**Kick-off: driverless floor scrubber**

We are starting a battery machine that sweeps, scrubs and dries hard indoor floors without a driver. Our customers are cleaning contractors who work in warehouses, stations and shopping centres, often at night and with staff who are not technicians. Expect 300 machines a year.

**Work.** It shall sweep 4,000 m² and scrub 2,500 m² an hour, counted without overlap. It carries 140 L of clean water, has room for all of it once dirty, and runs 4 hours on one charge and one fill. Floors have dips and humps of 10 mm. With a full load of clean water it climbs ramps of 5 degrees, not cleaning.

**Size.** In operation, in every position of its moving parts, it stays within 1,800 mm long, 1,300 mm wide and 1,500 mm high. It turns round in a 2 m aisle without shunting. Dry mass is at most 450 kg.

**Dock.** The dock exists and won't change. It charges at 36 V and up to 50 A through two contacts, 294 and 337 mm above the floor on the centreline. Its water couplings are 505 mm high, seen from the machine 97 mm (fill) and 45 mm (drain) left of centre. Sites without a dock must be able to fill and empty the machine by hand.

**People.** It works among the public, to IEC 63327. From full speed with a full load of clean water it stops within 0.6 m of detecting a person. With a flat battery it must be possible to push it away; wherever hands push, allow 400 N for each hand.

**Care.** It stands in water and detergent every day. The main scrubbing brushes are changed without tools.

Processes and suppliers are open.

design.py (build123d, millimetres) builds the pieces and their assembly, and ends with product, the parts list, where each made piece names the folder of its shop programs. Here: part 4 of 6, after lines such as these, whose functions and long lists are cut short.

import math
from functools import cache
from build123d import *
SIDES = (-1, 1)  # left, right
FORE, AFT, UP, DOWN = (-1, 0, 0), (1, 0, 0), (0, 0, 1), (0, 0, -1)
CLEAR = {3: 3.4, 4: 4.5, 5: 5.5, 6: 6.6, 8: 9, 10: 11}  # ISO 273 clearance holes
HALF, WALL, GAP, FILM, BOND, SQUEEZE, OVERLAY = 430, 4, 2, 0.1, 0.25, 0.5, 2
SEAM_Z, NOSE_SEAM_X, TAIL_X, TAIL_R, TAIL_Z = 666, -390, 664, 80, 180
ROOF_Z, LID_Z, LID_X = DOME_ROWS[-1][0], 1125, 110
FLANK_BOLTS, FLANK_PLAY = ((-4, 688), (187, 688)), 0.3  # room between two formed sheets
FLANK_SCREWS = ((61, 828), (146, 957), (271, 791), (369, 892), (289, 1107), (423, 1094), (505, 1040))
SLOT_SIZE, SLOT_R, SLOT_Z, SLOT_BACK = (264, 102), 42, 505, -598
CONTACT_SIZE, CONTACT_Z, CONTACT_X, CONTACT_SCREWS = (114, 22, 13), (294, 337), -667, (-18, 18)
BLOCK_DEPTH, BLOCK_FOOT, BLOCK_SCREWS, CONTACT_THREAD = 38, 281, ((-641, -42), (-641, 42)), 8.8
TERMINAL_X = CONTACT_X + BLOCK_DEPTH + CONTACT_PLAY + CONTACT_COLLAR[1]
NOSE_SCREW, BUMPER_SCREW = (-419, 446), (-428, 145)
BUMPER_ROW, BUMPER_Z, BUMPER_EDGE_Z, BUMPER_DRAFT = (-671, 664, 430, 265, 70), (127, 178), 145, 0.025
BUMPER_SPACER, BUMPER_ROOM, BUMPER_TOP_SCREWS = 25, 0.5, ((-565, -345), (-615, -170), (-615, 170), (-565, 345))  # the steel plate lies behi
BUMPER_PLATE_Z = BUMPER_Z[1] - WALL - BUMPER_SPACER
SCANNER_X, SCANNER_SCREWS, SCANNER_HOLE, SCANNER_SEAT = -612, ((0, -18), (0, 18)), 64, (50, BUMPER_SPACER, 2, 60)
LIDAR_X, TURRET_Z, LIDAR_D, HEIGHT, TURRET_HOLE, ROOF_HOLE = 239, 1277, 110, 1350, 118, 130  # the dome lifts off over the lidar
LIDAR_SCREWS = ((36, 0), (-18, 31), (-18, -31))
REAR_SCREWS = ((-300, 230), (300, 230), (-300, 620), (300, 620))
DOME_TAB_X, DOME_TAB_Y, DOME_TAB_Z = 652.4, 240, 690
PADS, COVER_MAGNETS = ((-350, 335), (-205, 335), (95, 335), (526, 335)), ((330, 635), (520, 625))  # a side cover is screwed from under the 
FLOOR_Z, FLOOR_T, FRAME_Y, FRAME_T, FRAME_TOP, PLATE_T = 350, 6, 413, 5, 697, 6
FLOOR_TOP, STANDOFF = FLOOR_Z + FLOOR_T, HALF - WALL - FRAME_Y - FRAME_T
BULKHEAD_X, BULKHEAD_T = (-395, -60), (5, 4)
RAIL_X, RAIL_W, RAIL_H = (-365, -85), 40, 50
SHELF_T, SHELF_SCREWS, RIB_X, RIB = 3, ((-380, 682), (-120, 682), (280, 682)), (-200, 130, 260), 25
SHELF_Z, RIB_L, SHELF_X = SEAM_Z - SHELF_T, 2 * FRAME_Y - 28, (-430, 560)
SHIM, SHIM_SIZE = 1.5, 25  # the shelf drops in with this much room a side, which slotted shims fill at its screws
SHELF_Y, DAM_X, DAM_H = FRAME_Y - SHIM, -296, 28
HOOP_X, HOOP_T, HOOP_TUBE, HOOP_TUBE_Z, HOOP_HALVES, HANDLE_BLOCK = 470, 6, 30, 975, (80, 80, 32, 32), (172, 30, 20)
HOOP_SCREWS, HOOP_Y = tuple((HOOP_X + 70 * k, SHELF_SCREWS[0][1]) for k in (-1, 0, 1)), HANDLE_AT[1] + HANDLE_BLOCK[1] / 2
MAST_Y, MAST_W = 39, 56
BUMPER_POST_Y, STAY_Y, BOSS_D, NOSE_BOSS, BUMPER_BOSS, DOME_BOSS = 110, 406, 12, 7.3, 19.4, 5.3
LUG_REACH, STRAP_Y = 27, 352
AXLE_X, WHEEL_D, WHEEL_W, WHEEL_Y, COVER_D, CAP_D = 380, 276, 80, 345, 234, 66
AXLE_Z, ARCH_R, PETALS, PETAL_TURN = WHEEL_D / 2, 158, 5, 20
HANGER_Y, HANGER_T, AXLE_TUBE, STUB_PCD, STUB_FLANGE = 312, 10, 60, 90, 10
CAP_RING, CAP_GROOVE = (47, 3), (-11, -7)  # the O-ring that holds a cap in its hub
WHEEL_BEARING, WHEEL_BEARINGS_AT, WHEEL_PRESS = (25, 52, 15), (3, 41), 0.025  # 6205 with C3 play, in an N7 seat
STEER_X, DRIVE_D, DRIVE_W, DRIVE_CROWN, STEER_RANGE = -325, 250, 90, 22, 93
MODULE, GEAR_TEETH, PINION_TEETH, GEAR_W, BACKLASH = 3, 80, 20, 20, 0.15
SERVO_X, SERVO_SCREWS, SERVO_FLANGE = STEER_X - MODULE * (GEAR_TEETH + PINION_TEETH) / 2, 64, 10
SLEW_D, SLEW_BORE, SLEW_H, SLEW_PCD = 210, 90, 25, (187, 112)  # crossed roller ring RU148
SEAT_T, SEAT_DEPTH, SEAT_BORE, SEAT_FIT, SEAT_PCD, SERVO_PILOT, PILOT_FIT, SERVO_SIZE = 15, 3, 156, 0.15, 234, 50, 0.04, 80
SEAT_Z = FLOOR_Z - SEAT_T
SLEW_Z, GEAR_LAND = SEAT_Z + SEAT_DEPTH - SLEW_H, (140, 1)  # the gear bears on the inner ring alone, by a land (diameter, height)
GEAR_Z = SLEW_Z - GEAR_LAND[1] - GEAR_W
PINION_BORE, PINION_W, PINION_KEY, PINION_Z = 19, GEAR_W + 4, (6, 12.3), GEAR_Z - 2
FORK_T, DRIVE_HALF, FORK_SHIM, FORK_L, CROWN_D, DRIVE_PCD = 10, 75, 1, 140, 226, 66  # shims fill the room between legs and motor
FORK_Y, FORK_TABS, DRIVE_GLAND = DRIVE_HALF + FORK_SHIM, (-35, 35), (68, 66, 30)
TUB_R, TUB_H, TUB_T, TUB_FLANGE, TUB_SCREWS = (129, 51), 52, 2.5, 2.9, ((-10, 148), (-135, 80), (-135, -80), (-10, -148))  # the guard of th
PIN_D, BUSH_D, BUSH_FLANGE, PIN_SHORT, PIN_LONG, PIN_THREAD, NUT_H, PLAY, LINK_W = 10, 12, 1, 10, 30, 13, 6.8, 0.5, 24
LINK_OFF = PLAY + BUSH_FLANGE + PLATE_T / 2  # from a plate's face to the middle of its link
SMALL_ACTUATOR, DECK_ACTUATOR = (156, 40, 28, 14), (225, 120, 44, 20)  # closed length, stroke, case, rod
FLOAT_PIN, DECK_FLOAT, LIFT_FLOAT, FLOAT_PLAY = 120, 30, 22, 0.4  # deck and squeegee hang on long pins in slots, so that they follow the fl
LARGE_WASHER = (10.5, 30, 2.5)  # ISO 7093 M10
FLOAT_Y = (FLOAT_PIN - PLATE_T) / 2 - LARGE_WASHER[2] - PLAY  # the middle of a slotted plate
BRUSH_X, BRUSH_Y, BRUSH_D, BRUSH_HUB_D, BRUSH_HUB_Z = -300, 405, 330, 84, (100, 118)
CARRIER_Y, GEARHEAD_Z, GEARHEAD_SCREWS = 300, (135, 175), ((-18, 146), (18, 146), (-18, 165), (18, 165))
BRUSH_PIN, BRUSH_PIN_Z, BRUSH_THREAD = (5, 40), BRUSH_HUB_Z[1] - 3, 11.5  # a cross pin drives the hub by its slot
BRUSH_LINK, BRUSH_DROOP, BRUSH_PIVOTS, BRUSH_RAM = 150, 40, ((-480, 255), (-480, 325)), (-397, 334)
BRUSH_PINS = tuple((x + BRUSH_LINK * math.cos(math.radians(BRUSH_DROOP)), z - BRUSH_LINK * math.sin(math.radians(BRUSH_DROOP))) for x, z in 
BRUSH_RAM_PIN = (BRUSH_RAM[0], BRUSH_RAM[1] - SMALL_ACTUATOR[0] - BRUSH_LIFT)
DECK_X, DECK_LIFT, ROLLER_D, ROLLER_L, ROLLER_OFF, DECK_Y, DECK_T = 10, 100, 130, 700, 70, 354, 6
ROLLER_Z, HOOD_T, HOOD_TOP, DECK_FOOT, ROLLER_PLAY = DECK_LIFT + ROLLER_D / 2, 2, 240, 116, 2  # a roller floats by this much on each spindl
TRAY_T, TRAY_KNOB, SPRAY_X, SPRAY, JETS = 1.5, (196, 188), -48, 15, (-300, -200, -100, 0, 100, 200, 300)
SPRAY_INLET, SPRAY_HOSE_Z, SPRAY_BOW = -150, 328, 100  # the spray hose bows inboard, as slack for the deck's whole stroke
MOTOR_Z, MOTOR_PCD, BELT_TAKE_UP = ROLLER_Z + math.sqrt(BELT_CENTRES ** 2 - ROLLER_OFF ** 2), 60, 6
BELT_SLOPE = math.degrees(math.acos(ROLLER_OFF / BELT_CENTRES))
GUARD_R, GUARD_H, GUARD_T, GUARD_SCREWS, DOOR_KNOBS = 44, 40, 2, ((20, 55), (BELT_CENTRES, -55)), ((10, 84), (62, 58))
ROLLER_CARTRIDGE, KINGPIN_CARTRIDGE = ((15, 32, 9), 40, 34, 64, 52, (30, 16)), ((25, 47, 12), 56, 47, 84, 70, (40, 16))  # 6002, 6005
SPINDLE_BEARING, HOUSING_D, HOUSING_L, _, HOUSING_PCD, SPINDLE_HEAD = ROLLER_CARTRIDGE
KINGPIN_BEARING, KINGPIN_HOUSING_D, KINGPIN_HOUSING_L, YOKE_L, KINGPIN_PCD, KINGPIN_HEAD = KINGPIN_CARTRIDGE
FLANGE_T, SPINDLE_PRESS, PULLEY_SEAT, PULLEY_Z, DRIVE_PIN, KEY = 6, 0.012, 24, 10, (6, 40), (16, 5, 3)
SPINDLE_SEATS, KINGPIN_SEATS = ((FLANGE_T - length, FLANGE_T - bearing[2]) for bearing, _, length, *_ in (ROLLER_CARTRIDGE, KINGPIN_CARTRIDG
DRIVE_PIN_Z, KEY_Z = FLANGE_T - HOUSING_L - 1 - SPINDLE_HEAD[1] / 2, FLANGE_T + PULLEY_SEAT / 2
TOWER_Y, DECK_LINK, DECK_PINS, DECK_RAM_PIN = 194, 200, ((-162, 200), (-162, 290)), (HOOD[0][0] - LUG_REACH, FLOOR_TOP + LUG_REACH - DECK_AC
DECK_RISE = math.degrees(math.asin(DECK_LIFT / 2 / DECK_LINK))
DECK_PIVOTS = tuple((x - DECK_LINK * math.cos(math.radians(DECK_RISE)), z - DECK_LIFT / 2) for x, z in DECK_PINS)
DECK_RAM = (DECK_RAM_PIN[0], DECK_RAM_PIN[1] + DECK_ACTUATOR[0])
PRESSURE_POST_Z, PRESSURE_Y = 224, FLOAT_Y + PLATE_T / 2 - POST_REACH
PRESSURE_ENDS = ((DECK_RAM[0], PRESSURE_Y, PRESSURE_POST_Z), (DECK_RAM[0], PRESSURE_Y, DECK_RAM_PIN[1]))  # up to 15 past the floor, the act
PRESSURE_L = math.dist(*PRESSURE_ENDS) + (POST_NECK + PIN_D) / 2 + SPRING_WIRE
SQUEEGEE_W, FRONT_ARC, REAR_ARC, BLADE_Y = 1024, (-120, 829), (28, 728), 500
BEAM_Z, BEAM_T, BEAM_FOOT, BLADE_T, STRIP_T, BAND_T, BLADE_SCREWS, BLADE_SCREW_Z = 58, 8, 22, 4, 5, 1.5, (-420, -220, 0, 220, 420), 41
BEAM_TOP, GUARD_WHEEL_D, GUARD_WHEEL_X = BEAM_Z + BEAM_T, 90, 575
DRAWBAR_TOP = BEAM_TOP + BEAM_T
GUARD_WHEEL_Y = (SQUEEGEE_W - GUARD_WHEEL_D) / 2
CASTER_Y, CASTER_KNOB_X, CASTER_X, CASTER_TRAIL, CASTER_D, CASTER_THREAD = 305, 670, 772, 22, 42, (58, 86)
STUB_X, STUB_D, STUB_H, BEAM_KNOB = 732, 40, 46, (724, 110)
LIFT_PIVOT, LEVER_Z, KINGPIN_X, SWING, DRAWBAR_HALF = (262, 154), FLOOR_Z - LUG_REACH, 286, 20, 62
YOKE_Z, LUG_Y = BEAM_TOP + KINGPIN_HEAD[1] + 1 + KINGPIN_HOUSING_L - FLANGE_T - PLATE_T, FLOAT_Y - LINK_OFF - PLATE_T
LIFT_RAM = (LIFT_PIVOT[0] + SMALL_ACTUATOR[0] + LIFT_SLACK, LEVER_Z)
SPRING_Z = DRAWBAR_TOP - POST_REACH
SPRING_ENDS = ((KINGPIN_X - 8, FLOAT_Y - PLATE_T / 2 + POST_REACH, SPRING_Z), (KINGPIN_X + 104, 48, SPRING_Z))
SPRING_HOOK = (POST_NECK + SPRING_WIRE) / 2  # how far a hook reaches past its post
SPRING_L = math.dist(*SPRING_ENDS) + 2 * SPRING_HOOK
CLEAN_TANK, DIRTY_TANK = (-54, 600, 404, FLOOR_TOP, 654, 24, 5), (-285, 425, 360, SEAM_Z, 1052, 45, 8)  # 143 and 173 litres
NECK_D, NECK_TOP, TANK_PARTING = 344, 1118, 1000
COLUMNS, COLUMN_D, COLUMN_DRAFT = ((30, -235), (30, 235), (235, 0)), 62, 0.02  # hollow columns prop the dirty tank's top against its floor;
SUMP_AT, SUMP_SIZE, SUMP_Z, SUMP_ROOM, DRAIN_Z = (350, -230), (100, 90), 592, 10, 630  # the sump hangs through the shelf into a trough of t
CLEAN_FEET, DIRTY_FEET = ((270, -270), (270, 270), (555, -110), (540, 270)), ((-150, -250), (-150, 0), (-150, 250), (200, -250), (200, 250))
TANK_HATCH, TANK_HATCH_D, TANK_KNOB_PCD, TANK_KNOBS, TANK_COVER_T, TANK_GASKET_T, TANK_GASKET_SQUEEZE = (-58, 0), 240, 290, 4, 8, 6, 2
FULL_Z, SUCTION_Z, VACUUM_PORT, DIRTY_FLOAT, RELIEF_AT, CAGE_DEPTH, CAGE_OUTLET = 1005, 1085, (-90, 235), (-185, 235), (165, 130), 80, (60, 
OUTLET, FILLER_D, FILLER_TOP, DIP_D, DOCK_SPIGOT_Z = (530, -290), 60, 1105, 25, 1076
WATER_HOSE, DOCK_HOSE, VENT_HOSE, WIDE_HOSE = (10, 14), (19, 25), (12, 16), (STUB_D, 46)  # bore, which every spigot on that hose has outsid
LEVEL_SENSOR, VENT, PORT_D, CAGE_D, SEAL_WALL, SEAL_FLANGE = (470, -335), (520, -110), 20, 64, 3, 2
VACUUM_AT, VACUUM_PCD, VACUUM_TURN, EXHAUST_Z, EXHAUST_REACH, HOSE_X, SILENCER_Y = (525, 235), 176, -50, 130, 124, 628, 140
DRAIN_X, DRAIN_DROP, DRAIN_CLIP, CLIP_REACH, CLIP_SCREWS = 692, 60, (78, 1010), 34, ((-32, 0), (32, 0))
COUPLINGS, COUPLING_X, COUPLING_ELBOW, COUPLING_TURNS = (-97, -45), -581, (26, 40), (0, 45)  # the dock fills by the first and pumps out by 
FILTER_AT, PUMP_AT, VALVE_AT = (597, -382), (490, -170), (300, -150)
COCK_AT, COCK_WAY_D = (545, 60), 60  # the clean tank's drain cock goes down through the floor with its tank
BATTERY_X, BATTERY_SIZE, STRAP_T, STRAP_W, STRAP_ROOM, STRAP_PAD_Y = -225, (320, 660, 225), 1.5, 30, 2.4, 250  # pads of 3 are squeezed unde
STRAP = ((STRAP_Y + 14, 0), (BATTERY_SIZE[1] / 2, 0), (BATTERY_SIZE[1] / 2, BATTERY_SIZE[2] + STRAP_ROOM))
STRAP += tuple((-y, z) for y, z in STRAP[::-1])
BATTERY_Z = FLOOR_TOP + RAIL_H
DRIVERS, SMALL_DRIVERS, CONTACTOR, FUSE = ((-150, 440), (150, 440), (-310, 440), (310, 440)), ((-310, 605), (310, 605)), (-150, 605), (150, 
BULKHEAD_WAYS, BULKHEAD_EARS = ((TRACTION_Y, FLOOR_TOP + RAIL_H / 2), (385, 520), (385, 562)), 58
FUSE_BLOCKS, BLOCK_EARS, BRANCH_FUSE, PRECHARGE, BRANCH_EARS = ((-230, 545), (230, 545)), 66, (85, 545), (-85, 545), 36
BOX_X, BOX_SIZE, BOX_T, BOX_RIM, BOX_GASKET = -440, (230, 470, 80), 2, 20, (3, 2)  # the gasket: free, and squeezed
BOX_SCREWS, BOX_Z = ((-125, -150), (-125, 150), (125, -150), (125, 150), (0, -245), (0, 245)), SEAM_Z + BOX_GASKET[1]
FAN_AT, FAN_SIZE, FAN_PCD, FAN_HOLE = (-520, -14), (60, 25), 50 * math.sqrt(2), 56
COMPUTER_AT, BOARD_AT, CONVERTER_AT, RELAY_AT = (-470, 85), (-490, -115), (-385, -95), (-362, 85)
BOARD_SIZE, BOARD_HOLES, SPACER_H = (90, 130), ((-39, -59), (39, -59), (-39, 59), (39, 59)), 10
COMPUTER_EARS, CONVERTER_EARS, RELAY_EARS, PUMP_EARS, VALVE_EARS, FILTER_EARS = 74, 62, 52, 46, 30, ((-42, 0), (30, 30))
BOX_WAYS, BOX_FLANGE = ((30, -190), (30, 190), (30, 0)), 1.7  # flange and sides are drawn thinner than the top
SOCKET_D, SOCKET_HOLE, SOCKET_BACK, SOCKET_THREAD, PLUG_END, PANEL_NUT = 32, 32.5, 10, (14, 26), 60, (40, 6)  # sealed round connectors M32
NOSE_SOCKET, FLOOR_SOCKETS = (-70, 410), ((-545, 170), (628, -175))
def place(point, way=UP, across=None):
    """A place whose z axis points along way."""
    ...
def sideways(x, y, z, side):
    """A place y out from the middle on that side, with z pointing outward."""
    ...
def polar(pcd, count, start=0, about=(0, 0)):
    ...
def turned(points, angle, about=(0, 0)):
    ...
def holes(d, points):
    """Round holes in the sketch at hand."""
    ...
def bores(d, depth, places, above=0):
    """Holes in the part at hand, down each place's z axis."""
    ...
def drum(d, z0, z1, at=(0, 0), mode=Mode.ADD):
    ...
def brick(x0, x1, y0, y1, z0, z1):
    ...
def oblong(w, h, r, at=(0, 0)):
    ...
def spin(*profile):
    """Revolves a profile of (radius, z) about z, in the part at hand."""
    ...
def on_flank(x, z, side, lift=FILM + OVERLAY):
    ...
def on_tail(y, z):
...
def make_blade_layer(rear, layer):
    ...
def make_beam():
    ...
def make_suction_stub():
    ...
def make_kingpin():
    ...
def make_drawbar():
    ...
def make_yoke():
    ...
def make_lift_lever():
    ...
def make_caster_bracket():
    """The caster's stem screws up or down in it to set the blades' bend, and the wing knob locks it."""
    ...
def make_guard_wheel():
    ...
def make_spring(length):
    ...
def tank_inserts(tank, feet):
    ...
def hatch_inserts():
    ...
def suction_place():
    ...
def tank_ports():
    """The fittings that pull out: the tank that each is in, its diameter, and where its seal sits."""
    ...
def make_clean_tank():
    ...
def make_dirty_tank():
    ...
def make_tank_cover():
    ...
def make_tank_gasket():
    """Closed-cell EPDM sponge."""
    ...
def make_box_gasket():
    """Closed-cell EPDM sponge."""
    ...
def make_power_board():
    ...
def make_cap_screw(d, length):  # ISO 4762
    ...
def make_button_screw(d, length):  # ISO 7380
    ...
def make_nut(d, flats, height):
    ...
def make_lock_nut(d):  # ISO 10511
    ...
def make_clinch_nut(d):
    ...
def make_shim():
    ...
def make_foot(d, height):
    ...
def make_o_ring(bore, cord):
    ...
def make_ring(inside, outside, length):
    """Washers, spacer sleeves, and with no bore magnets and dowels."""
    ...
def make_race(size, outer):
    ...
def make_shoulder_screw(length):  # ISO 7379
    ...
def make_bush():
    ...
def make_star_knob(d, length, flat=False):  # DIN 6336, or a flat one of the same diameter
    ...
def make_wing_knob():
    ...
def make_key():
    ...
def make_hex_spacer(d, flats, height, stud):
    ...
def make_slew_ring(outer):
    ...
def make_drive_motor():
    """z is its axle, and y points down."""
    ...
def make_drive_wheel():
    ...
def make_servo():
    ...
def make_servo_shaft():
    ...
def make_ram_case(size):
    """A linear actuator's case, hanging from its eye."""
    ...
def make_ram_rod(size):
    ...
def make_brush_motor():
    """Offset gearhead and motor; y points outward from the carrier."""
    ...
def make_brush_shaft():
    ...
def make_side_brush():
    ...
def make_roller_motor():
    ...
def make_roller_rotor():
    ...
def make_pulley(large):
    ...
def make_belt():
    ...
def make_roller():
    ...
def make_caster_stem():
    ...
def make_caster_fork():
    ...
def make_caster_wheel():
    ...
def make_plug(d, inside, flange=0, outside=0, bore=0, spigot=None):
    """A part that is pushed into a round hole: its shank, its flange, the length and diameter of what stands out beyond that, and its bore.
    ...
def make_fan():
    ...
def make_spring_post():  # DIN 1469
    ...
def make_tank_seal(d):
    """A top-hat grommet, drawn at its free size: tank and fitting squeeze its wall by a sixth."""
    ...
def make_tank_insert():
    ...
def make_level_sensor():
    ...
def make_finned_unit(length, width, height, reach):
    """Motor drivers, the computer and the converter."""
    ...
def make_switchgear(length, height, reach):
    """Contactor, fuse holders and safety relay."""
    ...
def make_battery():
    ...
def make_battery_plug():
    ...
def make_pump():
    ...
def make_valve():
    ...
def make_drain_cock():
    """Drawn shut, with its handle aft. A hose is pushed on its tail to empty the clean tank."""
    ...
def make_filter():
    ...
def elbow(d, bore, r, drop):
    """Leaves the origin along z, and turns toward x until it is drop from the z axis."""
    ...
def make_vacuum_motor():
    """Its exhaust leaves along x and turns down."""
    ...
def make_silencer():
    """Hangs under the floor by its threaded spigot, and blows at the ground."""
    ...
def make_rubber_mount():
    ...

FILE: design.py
def make_float_cage():
    """The ball floats up against the seat."""
    reach, high = CAGE_OUTLET
    with BuildPart() as p:
        add(make_plug(CAGE_D, CAGE_DEPTH, CAGE_D + 12, 48, 0))
        add(Solid.make_cylinder(WIDE_HOSE[0] / 2, reach, Plane((0, 0, high), z_dir=AFT)))
        for d, z0, z1 in ((58, 3 - CAGE_DEPTH, 6), (36, 6, 10), (54, 10, 46)):
            drum(d, z0, z1, mode=Mode.SUBTRACT)
        bores(WIDE_HOSE[0] - 8, 40, [place((reach, 0, high), AFT)])
        add([Rot(0, 0, angle) * brick(-40, 40, -9, 9, 10 - CAGE_DEPTH, -16) for angle in (0, 60, 120)], mode=Mode.SUBTRACT)
        add(Solid.make_sphere(25, Plane.XY.offset(27.5 - CAGE_DEPTH)))  # ball
    return p.part


def make_basket():
    r = TANK_HATCH_D / 2
    with BuildPart() as p:
        spin((0, -140), (r - 2, -140), (r - 2, 0), (r + 8, 0), (r + 8, 1), (r - 3, 1), (r - 3, -139), (0, -139))
        bores(STUB_D + 4, 20, [place((r, 0, SUCTION_Z - NECK_TOP), AFT)])
        add([brick(x - 3, x + 3, -70, 70, -141, -138) for x in range(-75, 76, 15)], mode=Mode.SUBTRACT)
    return p.part


def side_spigot(z):
    """For a dock hose, pointing forward from the part at hand."""
    add(Solid.make_cylinder(DOCK_HOSE[0] / 2, 50, Plane((-8, 0, z), z_dir=FORE)))
    bores(DOCK_HOSE[0] - 4, 58, [place((-58, 0, z), FORE)])


def make_filler():
    """Reaches from under the lid down to the clean tank. The dock's water falls into it from the side."""
    foot = CLEAN_TANK[4] + SEAL_FLANGE
    with BuildPart() as p:
        add(make_plug(FILLER_D, 20, FILLER_D + 1, FILLER_TOP - foot - 2, spigot=FILLER_D))
        side_spigot(DOCK_SPIGOT_Z - foot)
        drum(FILLER_D - 6, -20, FILLER_TOP - foot, mode=Mode.SUBTRACT)
    return p.part


def make_filler_cap():
    with BuildPart() as p:
        spin((0, 0), (FILLER_D / 2 - 0.04, 0), (FILLER_D / 2 - 0.04, -12), (FILLER_D / 2 + 4, -12), (FILLER_D / 2 + 4, 6, 2), (0, 6))
        add(brick(-FILLER_D / 2, FILLER_D / 2, -3, 3, 6, 16))
    return p.part


def make_dip_tube():
    """The dock's pump empties the sump through it."""
    seat = DIRTY_TANK[4] + SEAL_FLANGE
    depth, high = seat - SUMP_Z - DIRTY_TANK[6] - 8, DOCK_SPIGOT_Z - seat
    with BuildPart() as p:
        add(make_plug(DIP_D, depth, DIP_D + 10, high + 12))
        side_spigot(high)
        drum(DIP_D - 6, -depth, high + 10, mode=Mode.SUBTRACT)
    return p.part


def make_drain_pipe():
    """Its collar lies behind the rear panel, which keeps it in its seal."""
    start = SUMP_AT[0] + SUMP_SIZE[0] / 2 + SEAL_FLANGE
    bend, collar, bore = DRAIN_X - 27 - start, TAIL_X - WALL - 0.3 - start, STUB_D - 5
    spout = Pos(0, 0, bend) * elbow(STUB_D, bore, 26, DRAIN_DROP)
    with BuildPart() as p:
        add([make_plug(STUB_D, 16, STUB_D + 8, bend - 2, bore, STUB_D), spout, Pos(0, 0, collar - 4) * make_ring(bore + 1, STUB_D + 16, 4)])
    return p.part


def make_drain_cuff():
    """The end of the drain hose, with its plug."""
    r = WIDE_HOSE[1] / 2
    with BuildPart() as p:
        spin((0, -40), (r + 0.04, -40), (r + 0.04, 24), (r + 4, 24), (r + 4, 38, 2), (0, 38))
        add(brick(-16, 16, -3, 3, 38, 52))
    return p.part


def make_hose_clip():
    """Lies on the dome; the cuff snaps in along z."""
    r = WIDE_HOSE[1] / 2
    with BuildPart() as p:
        with BuildSketch(Plane.XZ):
            with Locations((0, CLIP_REACH)):
                Circle(r + 2.5)
            Rectangle(16, CLIP_REACH, align=(Align.CENTER, Align.MIN))
            Rectangle(2 * CLIP_SCREWS[1][0] + 14, 2, align=(Align.CENTER, Align.MIN))
            holes(2 * r, [(0, CLIP_REACH)])
            add(oblong(1.7 * r, r, 0, (0, CLIP_REACH + 0.9 * r)), mode=Mode.SUBTRACT)
        extrude(amount=10, both=True)
        bores(CLEAR[4], 2, [Pos(x, y, 2) for x, y in CLIP_SCREWS])
    return p.part


def make_coupling():
    """Self-sealing. Its flange bears behind the bracket, z points to the dock, and its spigot leaves along x."""
    r, (back, reach) = SOCKET_D / 2, COUPLING_ELBOW
    with BuildPart() as p:
        spin((0, -back - 13), (r - 2, -back - 13), (r - 2, -3), (r + 4, -3), (r + 4, 0), (r, 0), (r, 12.5), (r - 3, 12.5), (r - 3, 34, 2), (r - 7, 34), (r - 7, 28), (0, 28))
        add(Solid.make_cylinder(DOCK_HOSE[0] / 2, reach, Plane((0, 0, -back), z_dir=AFT)))
    return p.part


# Where the pieces sit

def facing(side):
    """Turns what is drawn for the left so that it serves on that side."""
    return Rot(0, 0, 90 + 90 * side)


def under(points, z):
    return [place((x, y, z), DOWN, AFT) for x, y in points]


def over(points, z):
    return [Pos(x, y, z) for x, y in points]


def wheel_place(side, out=0):
    return sideways(AXLE_X, WHEEL_Y + out, AXLE_Z, side)


def roller_drive(side):
    return deck_end(side) * Pos(-ROLLER_OFF, 0, 0)


def roller_door(side):
    return deck_end(side) * Pos(ROLLER_OFF, 0, 0)


def roller_motor(side):
    return deck_end(side) * Pos(0, MOTOR_Z - ROLLER_Z, 0)


def on_bulkhead(y, z):
    return place((BULKHEAD_X[0], y, z), FORE, UP)


def socket_places():
    """Three on the electronics cover, and those of nose, bumper and rear panel, each with its wall's thickness."""
    return [*((Pos(BOX_X + x, y, BOX_Z + BOX_SIZE[2]), BOX_T) for x, y in BOX_WAYS), (place((COUPLING_X, *NOSE_SOCKET), FORE, UP), FRAME_T),
            *((at, FLOOR_T) for at in under(FLOOR_SOCKETS, FLOOR_TOP))]


def coupling_places():
    return [place((COUPLING_X, y, SLOT_Z), FORE, (0, -math.cos(math.radians(turn)), -math.sin(math.radians(turn)))) for y, turn in zip(COUPLINGS, COUPLING_TURNS)]


def cuff_place():
    at = on_tail(*DRAIN_CLIP)
    return at * place((0, 0, CLIP_REACH), (0, 1, 0), AFT)


def vacuum_place():
    return Pos(*VACUUM_AT, SEAM_Z + 20) * Rot(0, 0, VACUUM_TURN)


def spring_place(side):
    start, end = (Vector(x, side * y, z) for x, y, z in SPRING_ENDS)
    return place(start - (end - start).normalized() * SPRING_HOOK, end - start, Vector(UP).cross(end - start))


def pressure_spring_place(side):
    x, y, z = PRESSURE_ENDS[0]
    return place((x, side * y, z + SPRING_HOOK), DOWN)


def behind_plate(at, t=PLATE_T):
    """The far face of a plate, for the nut of the screw that sits at a place."""
    return at * place((0, 0, -t), DOWN, AFT)


def blade_screws(rear):
    return [Pos((REAR_ARC if rear else FRONT_ARC)[0], 0, 0) * on_arc(rear, y, layer_radii(rear, "band")[rear], BLADE_SCREW_Z) for y in BLADE_SCREWS]


def on_frame(points):
    return [sideways(x, FRAME_Y + FRAME_T, z, side) for side in SIDES for x, z in points]


if __name__ == "__main__":
    PINION_TURN = Rot(0, 0, 180 / PINION_TEETH)
    HOUSINGS = [*map(roller_drive, SIDES), *(roller_door(side) * Pos(0, 0, DECK_T) for side in SIDES)]
    KINGPIN = Pos(KINGPIN_X, 0, YOKE_Z + PLATE_T)
    SHAFT_ENDS = [*(at * Pos(0, 0, FLANGE_T + PULLEY_SEAT * (k < 2)) for k, at in enumerate(HOUSINGS)),
                  *(roller_motor(side) * Pos(0, 0, FLANGE_T + PULLEY_SEAT) for side in SIDES), *under([(BRUSH_X, side * BRUSH_Y) for side in SIDES], BRUSH_HUB_Z[0])]
    # Link pivots, two to a link: four brush links, four deck links, and then the two squeegee levers.
    PIVOTS = [*(sideways(x, -CARRIER_Y, z, -side) for side in SIDES for pair in zip(BRUSH_PIVOTS, BRUSH_PINS) for x, z in pair),
              *(sideways(x, TOWER_Y + PLATE_T, z, side) for side in SIDES for pair in zip(DECK_PIVOTS, DECK_PINS) for x, z in pair),
              *(sideways(LIFT_PIVOT[0], LUG_Y + PLATE_T, LIFT_PIVOT[1], side) for side in SIDES)]
    # Actuator eyes: case and rod of the left and the right brush, the cases of deck and squeegee; and then the two guard wheels.
    EYES = [*(sideways(x, CARRIER_Y + PLATE_T, z, side) for side in SIDES for x, z in (BRUSH_RAM, BRUSH_RAM_PIN)),
            sideways(DECK_RAM[0], -PIN_LONG / 2, DECK_RAM[1], -1), sideways(LIFT_RAM[0], -PIN_LONG / 2, LIFT_RAM[1], 1),
            *(Pos(GUARD_WHEEL_X, side * GUARD_WHEEL_Y, BEAM_TOP + NUT_H) for side in SIDES)]
    PIVOT_NUTS = [*map(behind_plate, PIVOTS + EYES[:6]), *(at * Pos(0, 0, -NUT_H) for at in EYES[6:])]
    FLOAT_PINS = [sideways(x, -FLOAT_PIN / 2, z, -1) for x, z in (DECK_RAM_PIN, (LIFT_PIVOT[0], LEVER_Z))]
    RAMS = [*(Pos((eye * Pos(0, 0, PIN_LONG / 2)).position) * facing(-1 if k < 2 else 1) for k, eye in enumerate(EYES[:4])), *(Pos(x, 0, z) for x, z in (DECK_RAM, DECK_RAM_PIN)),
            *(place((x, 0, LEVER_Z), AFT, UP) for x in (LIFT_RAM[0], LIFT_PIVOT[0]))]
    # Spring posts, two each: on the deck's lugs, on the lift levers, under the drawbar.
    POSTS = [*(sideways(DECK_RAM[0], -FLOAT_Y - PLATE_T / 2, PRESSURE_POST_Z, -side) for side in SIDES), *(sideways(SPRING_ENDS[0][0], FLOAT_Y - PLATE_T / 2, SPRING_Z, side) for side in SIDES),
             *under([(SPRING_ENDS[1][0], side * SPRING_ENDS[1][1]) for side in SIDES], DRAWBAR_TOP)]
    TUB, PORTS, SOCKETS = place((STEER_X, 0, SEAT_Z), DOWN, AFT), tank_ports(), socket_places()
    SEAL_PLACES, SEATS = [at for _, _, at in PORTS.values()], {name: at * Pos(0, 0, SEAL_FLANGE) for name, (_, _, at) in PORTS.items()}
    PANEL_NUTS = [at * Pos(0, 0, t) for at, t in (*SOCKETS, *((at, FRAME_T) for at in coupling_places()))]
    CLINCH_PLACES = {d: [Pos(0, 0, SHELF_Z) * at for at in places] for d, places in shelf_nuts().items()}
    CAMERAS = [*map(flank_camera, SIDES), *nose_cameras()]
    TANK_TOP, CASTERS = Pos(*TANK_HATCH, NECK_TOP), [Pos(CASTER_X, side * CASTER_Y, 0) for side in SIDES]
    HINGE, HINGE_HOLES = Pos(LID_X, 0, ROOF_Z + 3), hinge_holes(1) + hinge_holes(-1)
    FLANK_HOLES, MOTOR_HOLES = [on_flank(x, z, side) for side in SIDES for x, z in FLANK_SCREWS], [roller_motor(side) * Pos(x, y, 0) for side in SIDES for x, y in polar(MOTOR_PCD, 4, 45)]
    COVER_NUTS = [*(behind_plate(at, WALL + FILM) for at in HINGE_HOLES), *(behind_plate(at, WALL + 2 * FILM + OVERLAY) for at in FLANK_HOLES),
                  *(behind_plate(at, WALL + 3 * FILM) for at in clip_holes())]
    VACUUM_FEET, BOARD_FEET = polar(VACUUM_PCD, 3, VACUUM_TURN + 60, VACUUM_AT), turned(BOARD_HOLES, 0, BOARD_AT)
    STRAP_FEET, SHELF_FEET = over([(x, side * STRAP_Y) for x in RAIL_X for side in SIDES], BATTERY_Z), [behind_plate(at, SHELF_T) for at in CLINCH_PLACES[5]]

    SCREWS = {  # standard, diameter, length, places
        "Slew screw": ("ISO4762", 8, 25, over(polar(SLEW_PCD[0], 6, 30, (STEER_X, 0)), FLOOR_Z)),
        "Seat screw": ("ISO4762", 8, 20, over(polar(SEAT_PCD, 6, 30, (STEER_X, 0)), FLOOR_TOP)),
        "Fork screw": ("ISO4762", 8, 45, under(polar(SLEW_PCD[1], 6, 30, (STEER_X, 0)), GEAR_Z - FORK_T)),
        "Drive screw": ("ISO4762", 8, 20, [sideways(x, FORK_Y + FORK_T, z, side) for side in SIDES for x, z in polar(DRIVE_PCD, 4, 45, (STEER_X, DRIVE_D / 2))]),
        "Servo screw": ("ISO4762", 6, 20, over(turned(servo_screws(), 0, (STEER_X, 0)), FLOOR_Z + SERVO_FLANGE)),
        "Pinion screw": ("ISO7380", 6, 12, under([(SERVO_X, 0)], PINION_Z - 2)),
        "Gear guard screw": ("ISO7380", 5, 10, under(turned(TUB_SCREWS, 0, (STEER_X, 0)), SEAT_Z - TUB_FLANGE)),
        "Stub screw": ("ISO4762", 10, 20, [sideways(x, HANGER_Y + HANGER_T + STUB_FLANGE, z, side) for side in SIDES for x, z in polar(STUB_PCD, 4, 45, (AXLE_X, AXLE_Z))]),
        "Wheel screw": ("ISO4762", 10, 20, [wheel_place(side, WHEEL_BEARINGS_AT[1] + WHEEL_BEARING[2] + LARGE_WASHER[2]) for side in SIDES]),
        "Kingpin screw": ("ISO4762", 10, 20, [KINGPIN * Pos(0, 0, FLANGE_T + LARGE_WASHER[2])]),
        "Gearhead screw": ("ISO4762", 6, 16, [sideways(BRUSH_X + x, -CARRIER_Y, z, -side) for side in SIDES for x, z in GEARHEAD_SCREWS]),
        "Shaft screw": ("ISO7380", 6, 12, [at * Pos(0, 0, 1.6) for at in SHAFT_ENDS]),
        "Housing screw": ("ISO7380", 5, 12, [*(at * hole for at in HOUSINGS for hole in housing_holes(ROLLER_CARTRIDGE)), *(KINGPIN * hole for hole in housing_holes(KINGPIN_CARTRIDGE))]),
        "Motor screw": ("ISO7380", 6, 16, [at * Pos(0, 0, 1.6) for at in MOTOR_HOLES]),
        "Guard screw": ("ISO7380", 5, 8, [deck_end(side) * Pos(x, y, GUARD_T + FILM / 2) for side in SIDES for x, y in guard_screws()]),
        "Blade screw": ("ISO7380", 5, 12, blade_screws(False) + blade_screws(True)),
        "Tank screw": ("ISO7380", 8, 16, under(CLEAN_FEET, FLOOR_Z) + under(DIRTY_FEET, SHELF_Z)),
        "Pump screw": ("ISO7380", 5, 8, under(floor_taps(), FLOOR_Z - 3)),
        "Vacuum screw": ("ISO4762", 6, 10, over(VACUUM_FEET, SEAM_Z + 23)),
        "Strap screw": ("ISO4762", 5, 10, [at * Pos(0, 0, STRAP_T) for at in STRAP_FEET]),
        "Driver screw": ("ISO7380", 5, 8, [on_bulkhead(y, z) * Pos(0, 0, 3) for y, z in bulkhead_screws()]),
        "Computer screw": ("ISO7380", 5, 8, [at * Pos(0, 0, 3) for at in SHELF_FEET[:6]]),
        "Board screw": ("ISO7380", 3, 6, over(BOARD_FEET, SEAM_Z + SPACER_H + 1.6)),
        "Box screw": ("ISO7380", 5, 10, [at * Pos(0, 0, BOX_GASKET[1] + BOX_FLANGE) for at in SHELF_FEET[6:]]),
        "Fan screw": ("ISO4762", 4, 30, over(polar(FAN_PCD, 4, 45, FAN_AT), SEAM_Z + FAN_SIZE[1])),
        "Shelf screw": ("ISO7380", 6, 16, on_frame(SHELF_SCREWS) + on_frame(HOOP_SCREWS)),
        "Block screw": ("ISO4762", 6, 20, over(BLOCK_SCREWS, FLOOR_TOP)),
        "Contact screw": ("ISO4762", 5, 50, [place((TERMINAL_X, y, z), AFT) for z in CONTACT_Z for y in CONTACT_SCREWS]),
        "Scanner screw": ("ISO4762", 4, 8, under(turned(SCANNER_SCREWS, 0, (SCANNER_X, 0)), BUMPER_Z[1] - WALL - SCANNER_SEAT[2])),
        "Bumper top screw": ("ISO7380", 5, 10, over(BUMPER_TOP_SCREWS, BUMPER_Z[1])),
        "Bumper screw": ("ISO7380", 5, 12, [sideways(BUMPER_SCREW[0], HALF - 0.15, BUMPER_SCREW[1], side) for side in SIDES]),
        "Nose screw": ("ISO7380", 5, 12, [sideways(NOSE_SCREW[0], HALF - 0.5, NOSE_SCREW[1], side) for side in SIDES]),
        "Rear screw": ("ISO7380", 5, 10, [place((TAIL_X, y, z), AFT) for y, z in REAR_SCREWS]),
        "Dome screw": ("ISO7380", 5, 12, [on_flank(x, z, side) for side in SIDES for x, z in FLANK_BOLTS]),
        "Tail screw": ("ISO7380", 5, 10, [on_tail(side * DOME_TAB_Y, DOME_TAB_Z) for side in SIDES]),
        "Handle screw": ("ISO4762", 8, 20, [handle_place(side) * handle_screw() for side in SIDES]),
        "Clip screw": ("ISO7380", 4, 14, [at * Pos(0, 0, 2) for at in clip_holes()]),
        "Hinge screw": ("ISO7380", 4, 12, [at * Pos(0, 0, 2) for at in HINGE_HOLES]),
        "Lidar screw": ("ISO7380", 5, 12, under(turned(LIDAR_SCREWS, 0, (LIDAR_X, 0)), TURRET_Z - PLATE_T)),
        "Camera screw": ("ISO7380", 3, 8, camera_holes(CAMERAS)[0][1]),
        "Pad screw": ("ISO7380", 4, 12, [sideways(x, -FRAME_Y, z, -side) for side in SIDES for x, z in PADS]),
        "Flank screw": ("ISO7380", 4, 12, FLANK_HOLES)}

    def screws(name):
        standard, d, length, places = SCREWS[name]
        return [at * {"ISO4762": make_cap_screw, "ISO7380": make_button_screw}[standard](d, length) for at in places]

    assembly = Compound(children=[
        Pos(0, 0, FLOOR_Z) * make_floor(),  # Floor-1
        *[Pos(0, side * (FRAME_Y + FRAME_T / 2), 0) * make_side_frame() for side in SIDES],  # Side frame
        *[at * Pos(0, 0, -OVERLAY - WALL - 1.5 * FILM - DOME_BOSS) * make_cover_boss(DOME_BOSS) for at in SCREWS["Dome screw"][3]],  # Dome boss
        *[at * Pos(0, 0, -NOSE_BOSS) * make_cover_boss(NOSE_BOSS) for at in STRAP_FEET],  # Strap boss
        *[at * make_cover_boss(NOSE_BOSS) for at in on_frame([NOSE_SCREW])],  # Nose boss
        *[Pos(0, side * (STAY_Y - PLATE_T / 2), 0) * make_bumper_stay() for side in SIDES],  # Bumper stay
        *[sideways(BUMPER_SCREW[0], STAY_Y, BUMPER_SCREW[1], side) * make_cover_boss(BUMPER_BOSS) for side in SIDES],  # Bumper boss
        Pos(BULKHEAD_X[0], 0, 0) * make_bulkhead(True),  # Front bulkhead-1
        Pos(BULKHEAD_X[1], 0, 0) * make_bulkhead(False),  # Rear bulkhead-1
        *[Pos(x, 0, FLOOR_TOP + RAIL_H / 2) * make_battery_rail() for x in RAIL_X],  # Battery rail
        *[Pos(0, side * (HANGER_Y + HANGER_T / 2), 0) * make_axle_hanger() for side in SIDES],  # Axle hanger
        Pos(AXLE_X, 0, AXLE_Z) * make_axle_tube(),  # Axle tube-1
        *[Pos(0, side * (TOWER_Y + PLATE_T / 2), 0) * make_deck_hanger() for side in SIDES],  # Deck hanger
        *[Pos(0, side * (CARRIER_Y + PLATE_T / 2), 0) * make_brush_hanger() for side in SIDES],  # Brush hanger
        *[Pos(0, side * (LUG_Y + PLATE_T / 2), 0) * make_squeegee_hanger() for side in SIDES],  # Squeegee hanger
        Pos(0, 0, LIFT_PIVOT[1] - PLATE_T / 2 + 2) * make_hanger_web(),  # Hanger web-1
        *[Pos(AXLE_X + (AXLE_TUBE + PLATE_T) / 2, 0, 0) * Rot(0, 0, 90 * side) * make_swing_stop() for side in SIDES],  # Swing stop
        *[steering_stop_place(side) * make_steering_stop() for side in SIDES],  # Steering stop
        Pos(DECK_RAM[0], (PIN_LONG + PLATE_T) / 2, FLOOR_TOP) * make_ram_lug(),  # Actuator lug-1
        place((LIFT_RAM[0], -(PIN_LONG + PLATE_T) / 2, FLOOR_Z), DOWN, AFT) * make_ram_lug(),  # Actuator lug-2
        *[Pos(0, side * BUMPER_POST_Y, 0) * make_bumper_post() for side in SIDES],  # Bumper post
        Pos(0, 0, BUMPER_PLATE_Z - PLATE_T) * make_bumper_plate(),  # Bumper plate-1
        Pos(SCANNER_X, 0, BUMPER_PLATE_Z + BUMPER_SPACER / 2) * make_scanner_seat(),  # Scanner seat-1
        *[at * make_hex_spacer(5, 8, BUMPER_SPACER, PLATE_T) for at in over(BUMPER_TOP_SCREWS, BUMPER_PLATE_Z)],  # Bumper spacer
        Pos(COUPLING_X - FRAME_T, 0, 0) * make_coupling_bracket(),  # Coupling bracket-1
        *[Pos(TAIL_X - WALL - FRAME_T, y, 0) * make_rear_post() for y, z in REAR_SCREWS[:2]],  # Rear post
        Pos(0, 0, SHELF_Z) * make_shelf(),  # Shelf-1
        *[Pos(x, 0, SHELF_Z - RIB / 2) * make_shelf_rib() for x in RIB_X],  # Shelf rib
        Pos(DAM_X, 0, SEAM_Z) * make_dam(),  # Dam-1
        *[on_tail(side * DOME_TAB_Y, DOME_TAB_Z) * Pos(0, 0, -WALL - FRAME_T) * make_dome_tab() for side in SIDES],  # Dome tab
        *[at * make_clinch_nut(5) for at in CLINCH_PLACES[5]],  # Small clinch nut
        *[at * make_clinch_nut(6) for at in CLINCH_PLACES[6]],  # Large clinch nut
        *[at * Pos(0, 0, -FRAME_T - SHIM) * Rot(0, 0, math.copysign(90, at.position.Y)) * make_shim() for at in SCREWS["Shelf screw"][3]],  # Shim
        *[Pos(HOOP_X, 0, 0) * facing(-side) * make_hoop_leg() for side in SIDES],  # Hoop leg
        Pos(HOOP_X, 0, HOOP_TUBE_Z) * make_hoop_tube(),  # Hoop tube-1
        *[handle_place(side) * make_handle_block() for side in SIDES],  # Handle block
        *[Pos(0, side * (MAST_Y + PLATE_T / 2), 0) * make_mast_plate() for side in SIDES],  # Mast plate
        Pos(LIDAR_X, 0, TURRET_Z - PLATE_T) * make_lidar_plate(),  # Lidar plate-1

        Pos(STEER_X, 0, SEAT_Z) * make_steering_plate(),  # Steering plate-1

        Pos(STEER_X, 0, SLEW_Z) * make_slew_ring(True),  # Slew outer ring-1
        Pos(STEER_X, 0, SLEW_Z) * make_slew_ring(False),  # Slew inner ring-1
        Pos(STEER_X, 0, GEAR_Z) * make_steering_gear(),  # Steering gear-1
        Pos(STEER_X, 0, GEAR_Z - FORK_T) * make_fork_crown(),  # Fork crown-1
        *[Pos(STEER_X, side * (FORK_Y + FORK_T / 2), DRIVE_D / 2) * make_fork_leg() for side in SIDES],  # Fork leg
        *[sideways(STEER_X, DRIVE_HALF, DRIVE_D / 2, side) * make_fork_shim() for side in SIDES],  # Fork shim
        sideways(STEER_X, 0, DRIVE_D / 2, 1) * make_drive_motor(),  # Drive motor-1
        sideways(STEER_X, 0, DRIVE_D / 2, 1) * make_drive_wheel(),  # Drive wheel-1
        Pos(SERVO_X, 0, FLOOR_Z) * make_servo(),  # Steering servo-1
        Pos(SERVO_X, 0, FLOOR_Z) * PINION_TURN * make_servo_shaft(),  # Servo shaft-1
        Pos(SERVO_X, 0, PINION_Z) * PINION_TURN * make_pinion(),  # Pinion-1
        Pos(SERVO_X, 0, PINION_Z - 2) * make_ring(6.6, 22, 2),  # Pinion washer-1
        TUB * make_gear_guard(),  # Gear guard-1

        *[sideways(AXLE_X, HANGER_Y + HANGER_T, AXLE_Z, side) * make_stub_axle() for side in SIDES],  # Stub axle
        *[wheel_place(side) * make_wheel_hub() for side in SIDES],  # Wheel hub
        *[wheel_place(side) * make_tyre() for side in SIDES],  # Tyre
        *[wheel_place(side, out) * make_race(WHEEL_BEARING, False) for side in SIDES for out in WHEEL_BEARINGS_AT],  # Wheel bearing inner
        *[wheel_place(side, out) * make_race(WHEEL_BEARING, True) for side in SIDES for out in WHEEL_BEARINGS_AT],  # Wheel bearing outer
        *[wheel_place(side, WHEEL_BEARINGS_AT[0] + WHEEL_BEARING[2]) * make_spacer(WHEEL_BEARING, WHEEL_BEARINGS_AT) for side in SIDES],  # Wheel spacer
        *[wheel_place(side, WHEEL_BEARINGS_AT[1] + WHEEL_BEARING[2]) * make_ring(*LARGE_WASHER) for side in SIDES],  # Wheel washer
        *[wheel_place(side, WHEEL_W - WALL) * Rot(0, 0, PETAL_TURN) * make_wheel_cover() for side in SIDES],  # Wheel cover
        *[wheel_place(side, WHEEL_W) * make_wheel_cap() for side in SIDES],  # Wheel cap
        *[wheel_place(side, WHEEL_W + sum(CAP_GROOVE) / 2) * make_o_ring(*CAP_RING) for side in SIDES],  # Cap ring

        *[Pos(x, side * (CARRIER_Y - LINK_OFF), z) * Rot(0, BRUSH_DROOP, 0) * make_link(BRUSH_LINK) for side in SIDES for x, z in BRUSH_PIVOTS],  # Brush link
        *[Pos(0, side * (CARRIER_Y + PLATE_T / 2), 0) * make_brush_carrier() for side in SIDES],  # Brush carrier
        *[Pos(BRUSH_X, side * BRUSH_Y, 0) * facing(-side) * make_brush_motor() for side in SIDES],  # Brush motor
        *[Pos(BRUSH_X, side * BRUSH_Y, 0) * make_brush_shaft() for side in SIDES],  # Brush shaft
        *[place((BRUSH_X - BRUSH_PIN[1] / 2, side * BRUSH_Y, BRUSH_PIN_Z), AFT) * make_ring(0, *BRUSH_PIN) for side in SIDES],  # Brush pin
        *[Pos(BRUSH_X, side * BRUSH_Y, 0) * make_side_brush() for side in SIDES],  # Side brush
        *[at * make_bush() for at in PIVOTS],  # Bush
        *[at * make_shoulder_screw(PIN_SHORT) for at in PIVOTS],  # Pivot screw
        *[at * make_shoulder_screw(PIN_LONG) for at in EYES],  # Eye screw
        *[at * make_nut(8, 13, NUT_H) for at in PIVOT_NUTS],  # Pivot nut
        *[at * make_shoulder_screw(FLOAT_PIN) for at in FLOAT_PINS],  # Float pin
        *[at * Pos(0, 0, z) * make_ring(*LARGE_WASHER) for at in FLOAT_PINS for z in (FLOAT_PIN - LARGE_WASHER[2], 0)],  # Float washer
        *[behind_plate(at, 0) * make_lock_nut(8) for at in FLOAT_PINS],  # Float nut
        *[RAMS[k] * make_ram_case(SMALL_ACTUATOR) for k in (0, 2, 6)],  # Small actuator
        *[RAMS[k] * make_ram_rod(SMALL_ACTUATOR) for k in (1, 3, 7)],  # Small actuator rod
        RAMS[4] * make_ram_case(DECK_ACTUATOR),  # Deck actuator-1
        RAMS[5] * make_ram_rod(DECK_ACTUATOR),  # Deck actuator rod-1

        *[Pos(x, side * (TOWER_Y + PLATE_T + LINK_OFF), z) * Rot(0, -DECK_RISE, 0) * make_link(DECK_LINK) for side in SIDES for x, z in DECK_PIVOTS],  # Deck link
        Location() * make_hood(),  # Hood-1
        Pos(0, -DECK_Y - DECK_T / 2, 0) * make_deck_plate(-1),  # Left deck plate-1
        Pos(0, DECK_Y + DECK_T / 2, 0) * make_deck_plate(1),  # Right deck plate-1
        *[Pos(0, side * (TOWER_Y + PLATE_T / 2), 0) * make_deck_tower() for side in SIDES],  # Deck tower
        *[Pos(0, side * FLOAT_Y, 0) * make_deck_lug() for side in SIDES],  # Deck lug
        *[pressure_spring_place(side) * make_spring(PRESSURE_L) for side in SIDES],  # Pressure spring
        Pos(SPRAY_X, 0, HOOD_TOP + SPRAY / 2) * make_spray_bar(),  # Spray bar-1
        Pos(SPRAY_X, SPRAY_INLET, HOOD_TOP + SPRAY) * make_plug(8, 4, 12, 14, 4, WATER_HOSE[0]),  # Spray nipple-1
        *[roller_motor(side) * Pos(0, 0, -DECK_T) * make_roller_motor() for side in SIDES],  # Roller motor
        *[roller_motor(side) * Pos(0, 0, -DECK_T) * make_roller_rotor() for side in SIDES],  # Roller rotor
        *[at * make_ring(6.4, 12, 1.6) for at in MOTOR_HOLES],  # Motor washer
        *[roller_motor(side) * make_pulley(False) for side in SIDES],  # Small pulley
        *[at * make_pulley(True) for at in HOUSINGS[:2]],  # Large pulley
        *[at * Rot(0, 0, BELT_SLOPE) * make_belt() for at in HOUSINGS[:2]],  # Belt
        *[at * Rot(0, 0, BELT_SLOPE) * make_belt_guard() for at in HOUSINGS[:2]],  # Belt guard
        *[at * make_bearing_housing(ROLLER_CARTRIDGE) for at in HOUSINGS],  # Bearing housing
        *[at * Pos(0, 0, z) * make_race(SPINDLE_BEARING, False) for at in HOUSINGS for z in SPINDLE_SEATS],  # Spindle bearing inner
        *[at * Pos(0, 0, z) * make_race(SPINDLE_BEARING, True) for at in HOUSINGS for z in SPINDLE_SEATS],  # Spindle bearing outer
        *[at * Pos(0, 0, SPINDLE_SEATS[0] + SPINDLE_BEARING[2]) * make_spacer(SPINDLE_BEARING, SPINDLE_SEATS) for at in HOUSINGS],  # Spindle spacer
        *[at * make_spindle(True) for at in HOUSINGS[:2]],  # Drive spindle
        *[at * make_spindle(False) for at in HOUSINGS[2:]],  # Idler spindle
        *[at * place((-DRIVE_PIN[1] / 2, 0, DRIVE_PIN_Z), AFT) * make_ring(0, *DRIVE_PIN) for at in HOUSINGS],  # Drive pin
        *[at * Pos(0, 0, KEY_Z) * make_key() for at in HOUSINGS[:2]],  # Key
        *[at * make_ring(6.4, 18, 1.6) for at in SHAFT_ENDS],  # Shaft washer
        *[at * Pos(0, 0, -DECK_Y - 1.5 * DECK_T) * make_roller() for at in HOUSINGS[:2]],  # Roller
        *[roller_door(side) * make_roller_door() for side in SIDES],  # Roller door
        *[roller_door(side) * Pos(x, y, DECK_T) * make_star_knob(6, 12) for side in SIDES for x, y in DOOR_KNOBS],  # Door knob
        Location() * make_tray(),  # Tray-1
        Pos(0, DECK_Y + DECK_T - 1.5, 0) * make_tray_end(),  # Tray end-1
        Pos(0, -DECK_Y - DECK_T - 1.5, 0) * make_tray_front(),  # Tray front-1
        sideways(TRAY_KNOB[0], DECK_Y + DECK_T + 3, TRAY_KNOB[1], -1) * make_star_knob(6, 10),  # Tray knob-1

        *[Pos(0, side * FLOAT_Y, 0) * make_lift_lever() for side in SIDES],  # Lift lever
        Pos(KINGPIN_X, 0, YOKE_Z) * make_yoke(),  # Yoke-1
        KINGPIN * make_bearing_housing(KINGPIN_CARTRIDGE),  # Kingpin housing-1
        *[KINGPIN * Pos(0, 0, z) * make_race(KINGPIN_BEARING, False) for z in KINGPIN_SEATS],  # Kingpin bearing inner
        *[KINGPIN * Pos(0, 0, z) * make_race(KINGPIN_BEARING, True) for z in KINGPIN_SEATS],  # Kingpin bearing outer
        KINGPIN * Pos(0, 0, KINGPIN_SEATS[0] + KINGPIN_BEARING[2]) * make_spacer(KINGPIN_BEARING, KINGPIN_SEATS),  # Kingpin spacer-1
        KINGPIN * make_kingpin(),  # Kingpin-1
        KINGPIN * Pos(0, 0, FLANGE_T) * make_ring(*LARGE_WASHER),  # Kingpin washer-1
        Pos(0, 0, BEAM_TOP) * make_drawbar(),  # Drawbar-1
        *[at * make_spring_post() for at in POSTS],  # Spring post
        *[spring_place(side) * make_spring(SPRING_L) for side in SIDES],  # Centring spring
        Pos(0, 0, BEAM_Z) * make_beam(),  # Squeegee beam-1
        Pos(STUB_X, 0, BEAM_TOP) * make_suction_stub(),  # Suction stub-1
        Pos(FRONT_ARC[0], 0, 0) * make_blade_layer(False, "strip"),  # Front strip-1
        Pos(FRONT_ARC[0], 0, 0) * make_blade_layer(False, "blade"),  # Front blade-1
        Pos(FRONT_ARC[0], 0, 0) * make_blade_layer(False, "band"),  # Front band-1
        Pos(REAR_ARC[0], 0, 0) * make_blade_layer(True, "strip"),  # Rear strip-1
        Pos(REAR_ARC[0], 0, 0) * make_blade_layer(True, "blade"),  # Rear blade-1
        Pos(REAR_ARC[0], 0, 0) * make_blade_layer(True, "band"),  # Rear band-1
        *[Pos(x, side * y, DRAWBAR_TOP) * make_star_knob(8, 16, flat=True) for x, y in (BEAM_KNOB, (CASTER_KNOB_X, CASTER_Y)) for side in SIDES],  # Squeegee knob
        *[at * Pos(0, 0, PLAY) * make_guard_wheel() for at in EYES[6:]],  # Guard wheel
        *[Pos(CASTER_KNOB_X, side * CASTER_Y, BEAM_TOP) * make_caster_bracket() for side in SIDES],  # Caster bracket
        *[at * make_caster_stem() for at in CASTERS],  # Caster stem
        *[at * make_caster_fork() for at in CASTERS],  # Caster fork
        *[at * sideways(CASTER_TRAIL, 0, CASTER_D / 2, 1) * make_caster_wheel() for at in CASTERS],  # Caster wheel
        *[at * Pos(0, 0, DRAWBAR_TOP) * make_wing_knob() for at in CASTERS],  # Wing knob

        Location() * make_clean_tank(),  # Clean tank-1
        Location() * make_dirty_tank(),  # Dirty tank-1
        *[at * make_tank_insert() for at in tank_inserts(CLEAN_TANK, CLEAN_FEET) + tank_inserts(DIRTY_TANK, DIRTY_FEET) + hatch_inserts()],  # Tank insert
        TANK_TOP * make_basket(),  # Basket-1
        TANK_TOP * make_tank_gasket(),  # Tank gasket-1
        TANK_TOP * Pos(0, 0, TANK_GASKET_T - TANK_GASKET_SQUEEZE) * make_tank_cover(),  # Tank cover-1
        *[at * Pos(0, 0, TANK_GASKET_T - TANK_GASKET_SQUEEZE + TANK_COVER_T) * make_star_knob(8, 25) for at in hatch_inserts()],  # Tank knob
        suction_place() * make_plug(STUB_D, (NECK_D - TANK_HATCH_D) / 2, STUB_D + 6, 36, 32, STUB_D),  # Suction pipe-1
        place((*OUTLET, FLOOR_TOP), DOWN) * make_plug(PORT_D, 6, 26, 18, 8, WATER_HOSE[0]),  # Outlet fitting-1
        place((*COCK_AT, FLOOR_TOP), DOWN, AFT) * make_drain_cock(),  # Drain cock-1
        *[at * make_tank_seal(PORT_D) for at in SEAL_PLACES[:4]],  # Port seal
        SEAL_PLACES[4] * make_tank_seal(FILLER_D),  # Filler seal-1
        SEAL_PLACES[5] * make_tank_seal(CAGE_D),  # Cage seal-1
        SEAL_PLACES[6] * make_tank_seal(DIP_D),  # Dip seal-1
        SEAL_PLACES[7] * make_tank_seal(STUB_D),  # Drain seal-1
        SEATS["Float switch"] * make_plug(PORT_D, DIRTY_TANK[4] - FULL_Z + 12, PORT_D + 10, 6),  # Float switch-1
        SEATS["Relief valve"] * make_plug(PORT_D, 14, PORT_D + 20, 34, spigot=PORT_D + 18),  # Relief valve-1
        SEATS["Level sensor"] * make_level_sensor(),  # Level sensor-1
        SEATS["Vent"] * make_plug(PORT_D, 10, PORT_D + 10, 30, 9, VENT_HOSE[0]),  # Vent-1
        SEATS["Filler"] * make_filler(),  # Filler-1
        Pos(*COLUMNS[0], FILLER_TOP) * make_filler_cap(),  # Filler cap-1
        SEATS["Float cage"] * make_float_cage(),  # Float cage-1
        SEATS["Dip tube"] * make_dip_tube(),  # Dip tube-1
        SEATS["Drain pipe"] * make_drain_pipe(),  # Drain pipe-1
        on_tail(*DRAIN_CLIP) * make_hose_clip(),  # Hose clip-1
        cuff_place() * make_drain_cuff(),  # Drain cuff-1
        *[at * make_coupling() for at in coupling_places()],  # Dock coupling
        Pos(*FILTER_AT, FLOOR_Z) * make_filter(),  # Filter-1
        place((*PUMP_AT, FLOOR_Z), DOWN, AFT) * make_pump(),  # Pump-1
        place((*VALVE_AT, FLOOR_Z), DOWN, AFT) * make_valve(),  # Solenoid valve-1
        *[at * make_rubber_mount() for at in over(VACUUM_FEET, SEAM_Z)],  # Vacuum mount
        vacuum_place() * make_vacuum_motor(),  # Vacuum motor-1
        Pos(HOSE_X, SILENCER_Y, FLOOR_Z) * make_silencer(),  # Silencer-1
        Pos(HOSE_X, SILENCER_Y, FLOOR_TOP) * make_nut(STUB_D, 50, 6),  # Silencer nut-1

        Pos(BATTERY_X, 0, BATTERY_Z) * make_battery(),  # Battery-1
        Pos(BATTERY_X, 0, BATTERY_Z) * make_battery_plug(),  # Battery plug-1
        *[Pos(x, 0, BATTERY_Z) * make_battery_strap() for x in RAIL_X],  # Battery strap
        *[place((x, side * STRAP_PAD_Y, BATTERY_Z + STRAP[2][1])) * make_foot(20, 3) for x in RAIL_X for side in SIDES],  # Strap pad
        *[on_bulkhead(y, z) * make_finned_unit(110, 96, 42, BULKHEAD_EARS) for y, z in DRIVERS],  # Motor driver
        *[on_bulkhead(y, z) * make_finned_unit(60, 96, 30, BULKHEAD_EARS) for y, z in SMALL_DRIVERS],  # Small driver
        on_bulkhead(*CONTACTOR) * make_switchgear(60, 56, BULKHEAD_EARS),  # Contactor-1
        on_bulkhead(*FUSE) * make_switchgear(40, 30, BULKHEAD_EARS),  # Main fuse-1
        *[on_bulkhead(y, z) * make_switchgear(40, 30, BLOCK_EARS) for y, z in FUSE_BLOCKS],  # Fuse block
        on_bulkhead(*BRANCH_FUSE) * make_switchgear(24, 22, BRANCH_EARS),  # Branch fuse-1
        on_bulkhead(*PRECHARGE) * make_switchgear(24, 22, BRANCH_EARS),  # Precharge-1
        Pos(*COMPUTER_AT, SEAM_Z) * make_finned_unit(130, 124, 50, COMPUTER_EARS),  # Computer-1
        Pos(*CONVERTER_AT, SEAM_Z) * make_finned_unit(80, 100, 36, CONVERTER_EARS),  # Converter-1
        Pos(*RELAY_AT, SEAM_Z) * make_switchgear(44, 44, RELAY_EARS),  # Safety relay-1
        *[at * make_hex_spacer(3, 5.5, SPACER_H, 5) for at in over(BOARD_FEET, SEAM_Z)],  # Board spacer
        Pos(*BOARD_AT, SEAM_Z + SPACER_H) * make_power_board(),  # Power board-1
        Pos(*FAN_AT, SEAM_Z) * make_fan(),  # Fan-1
        Pos(BOX_X, 0, SEAM_Z) * make_box_gasket(),  # Box gasket-1
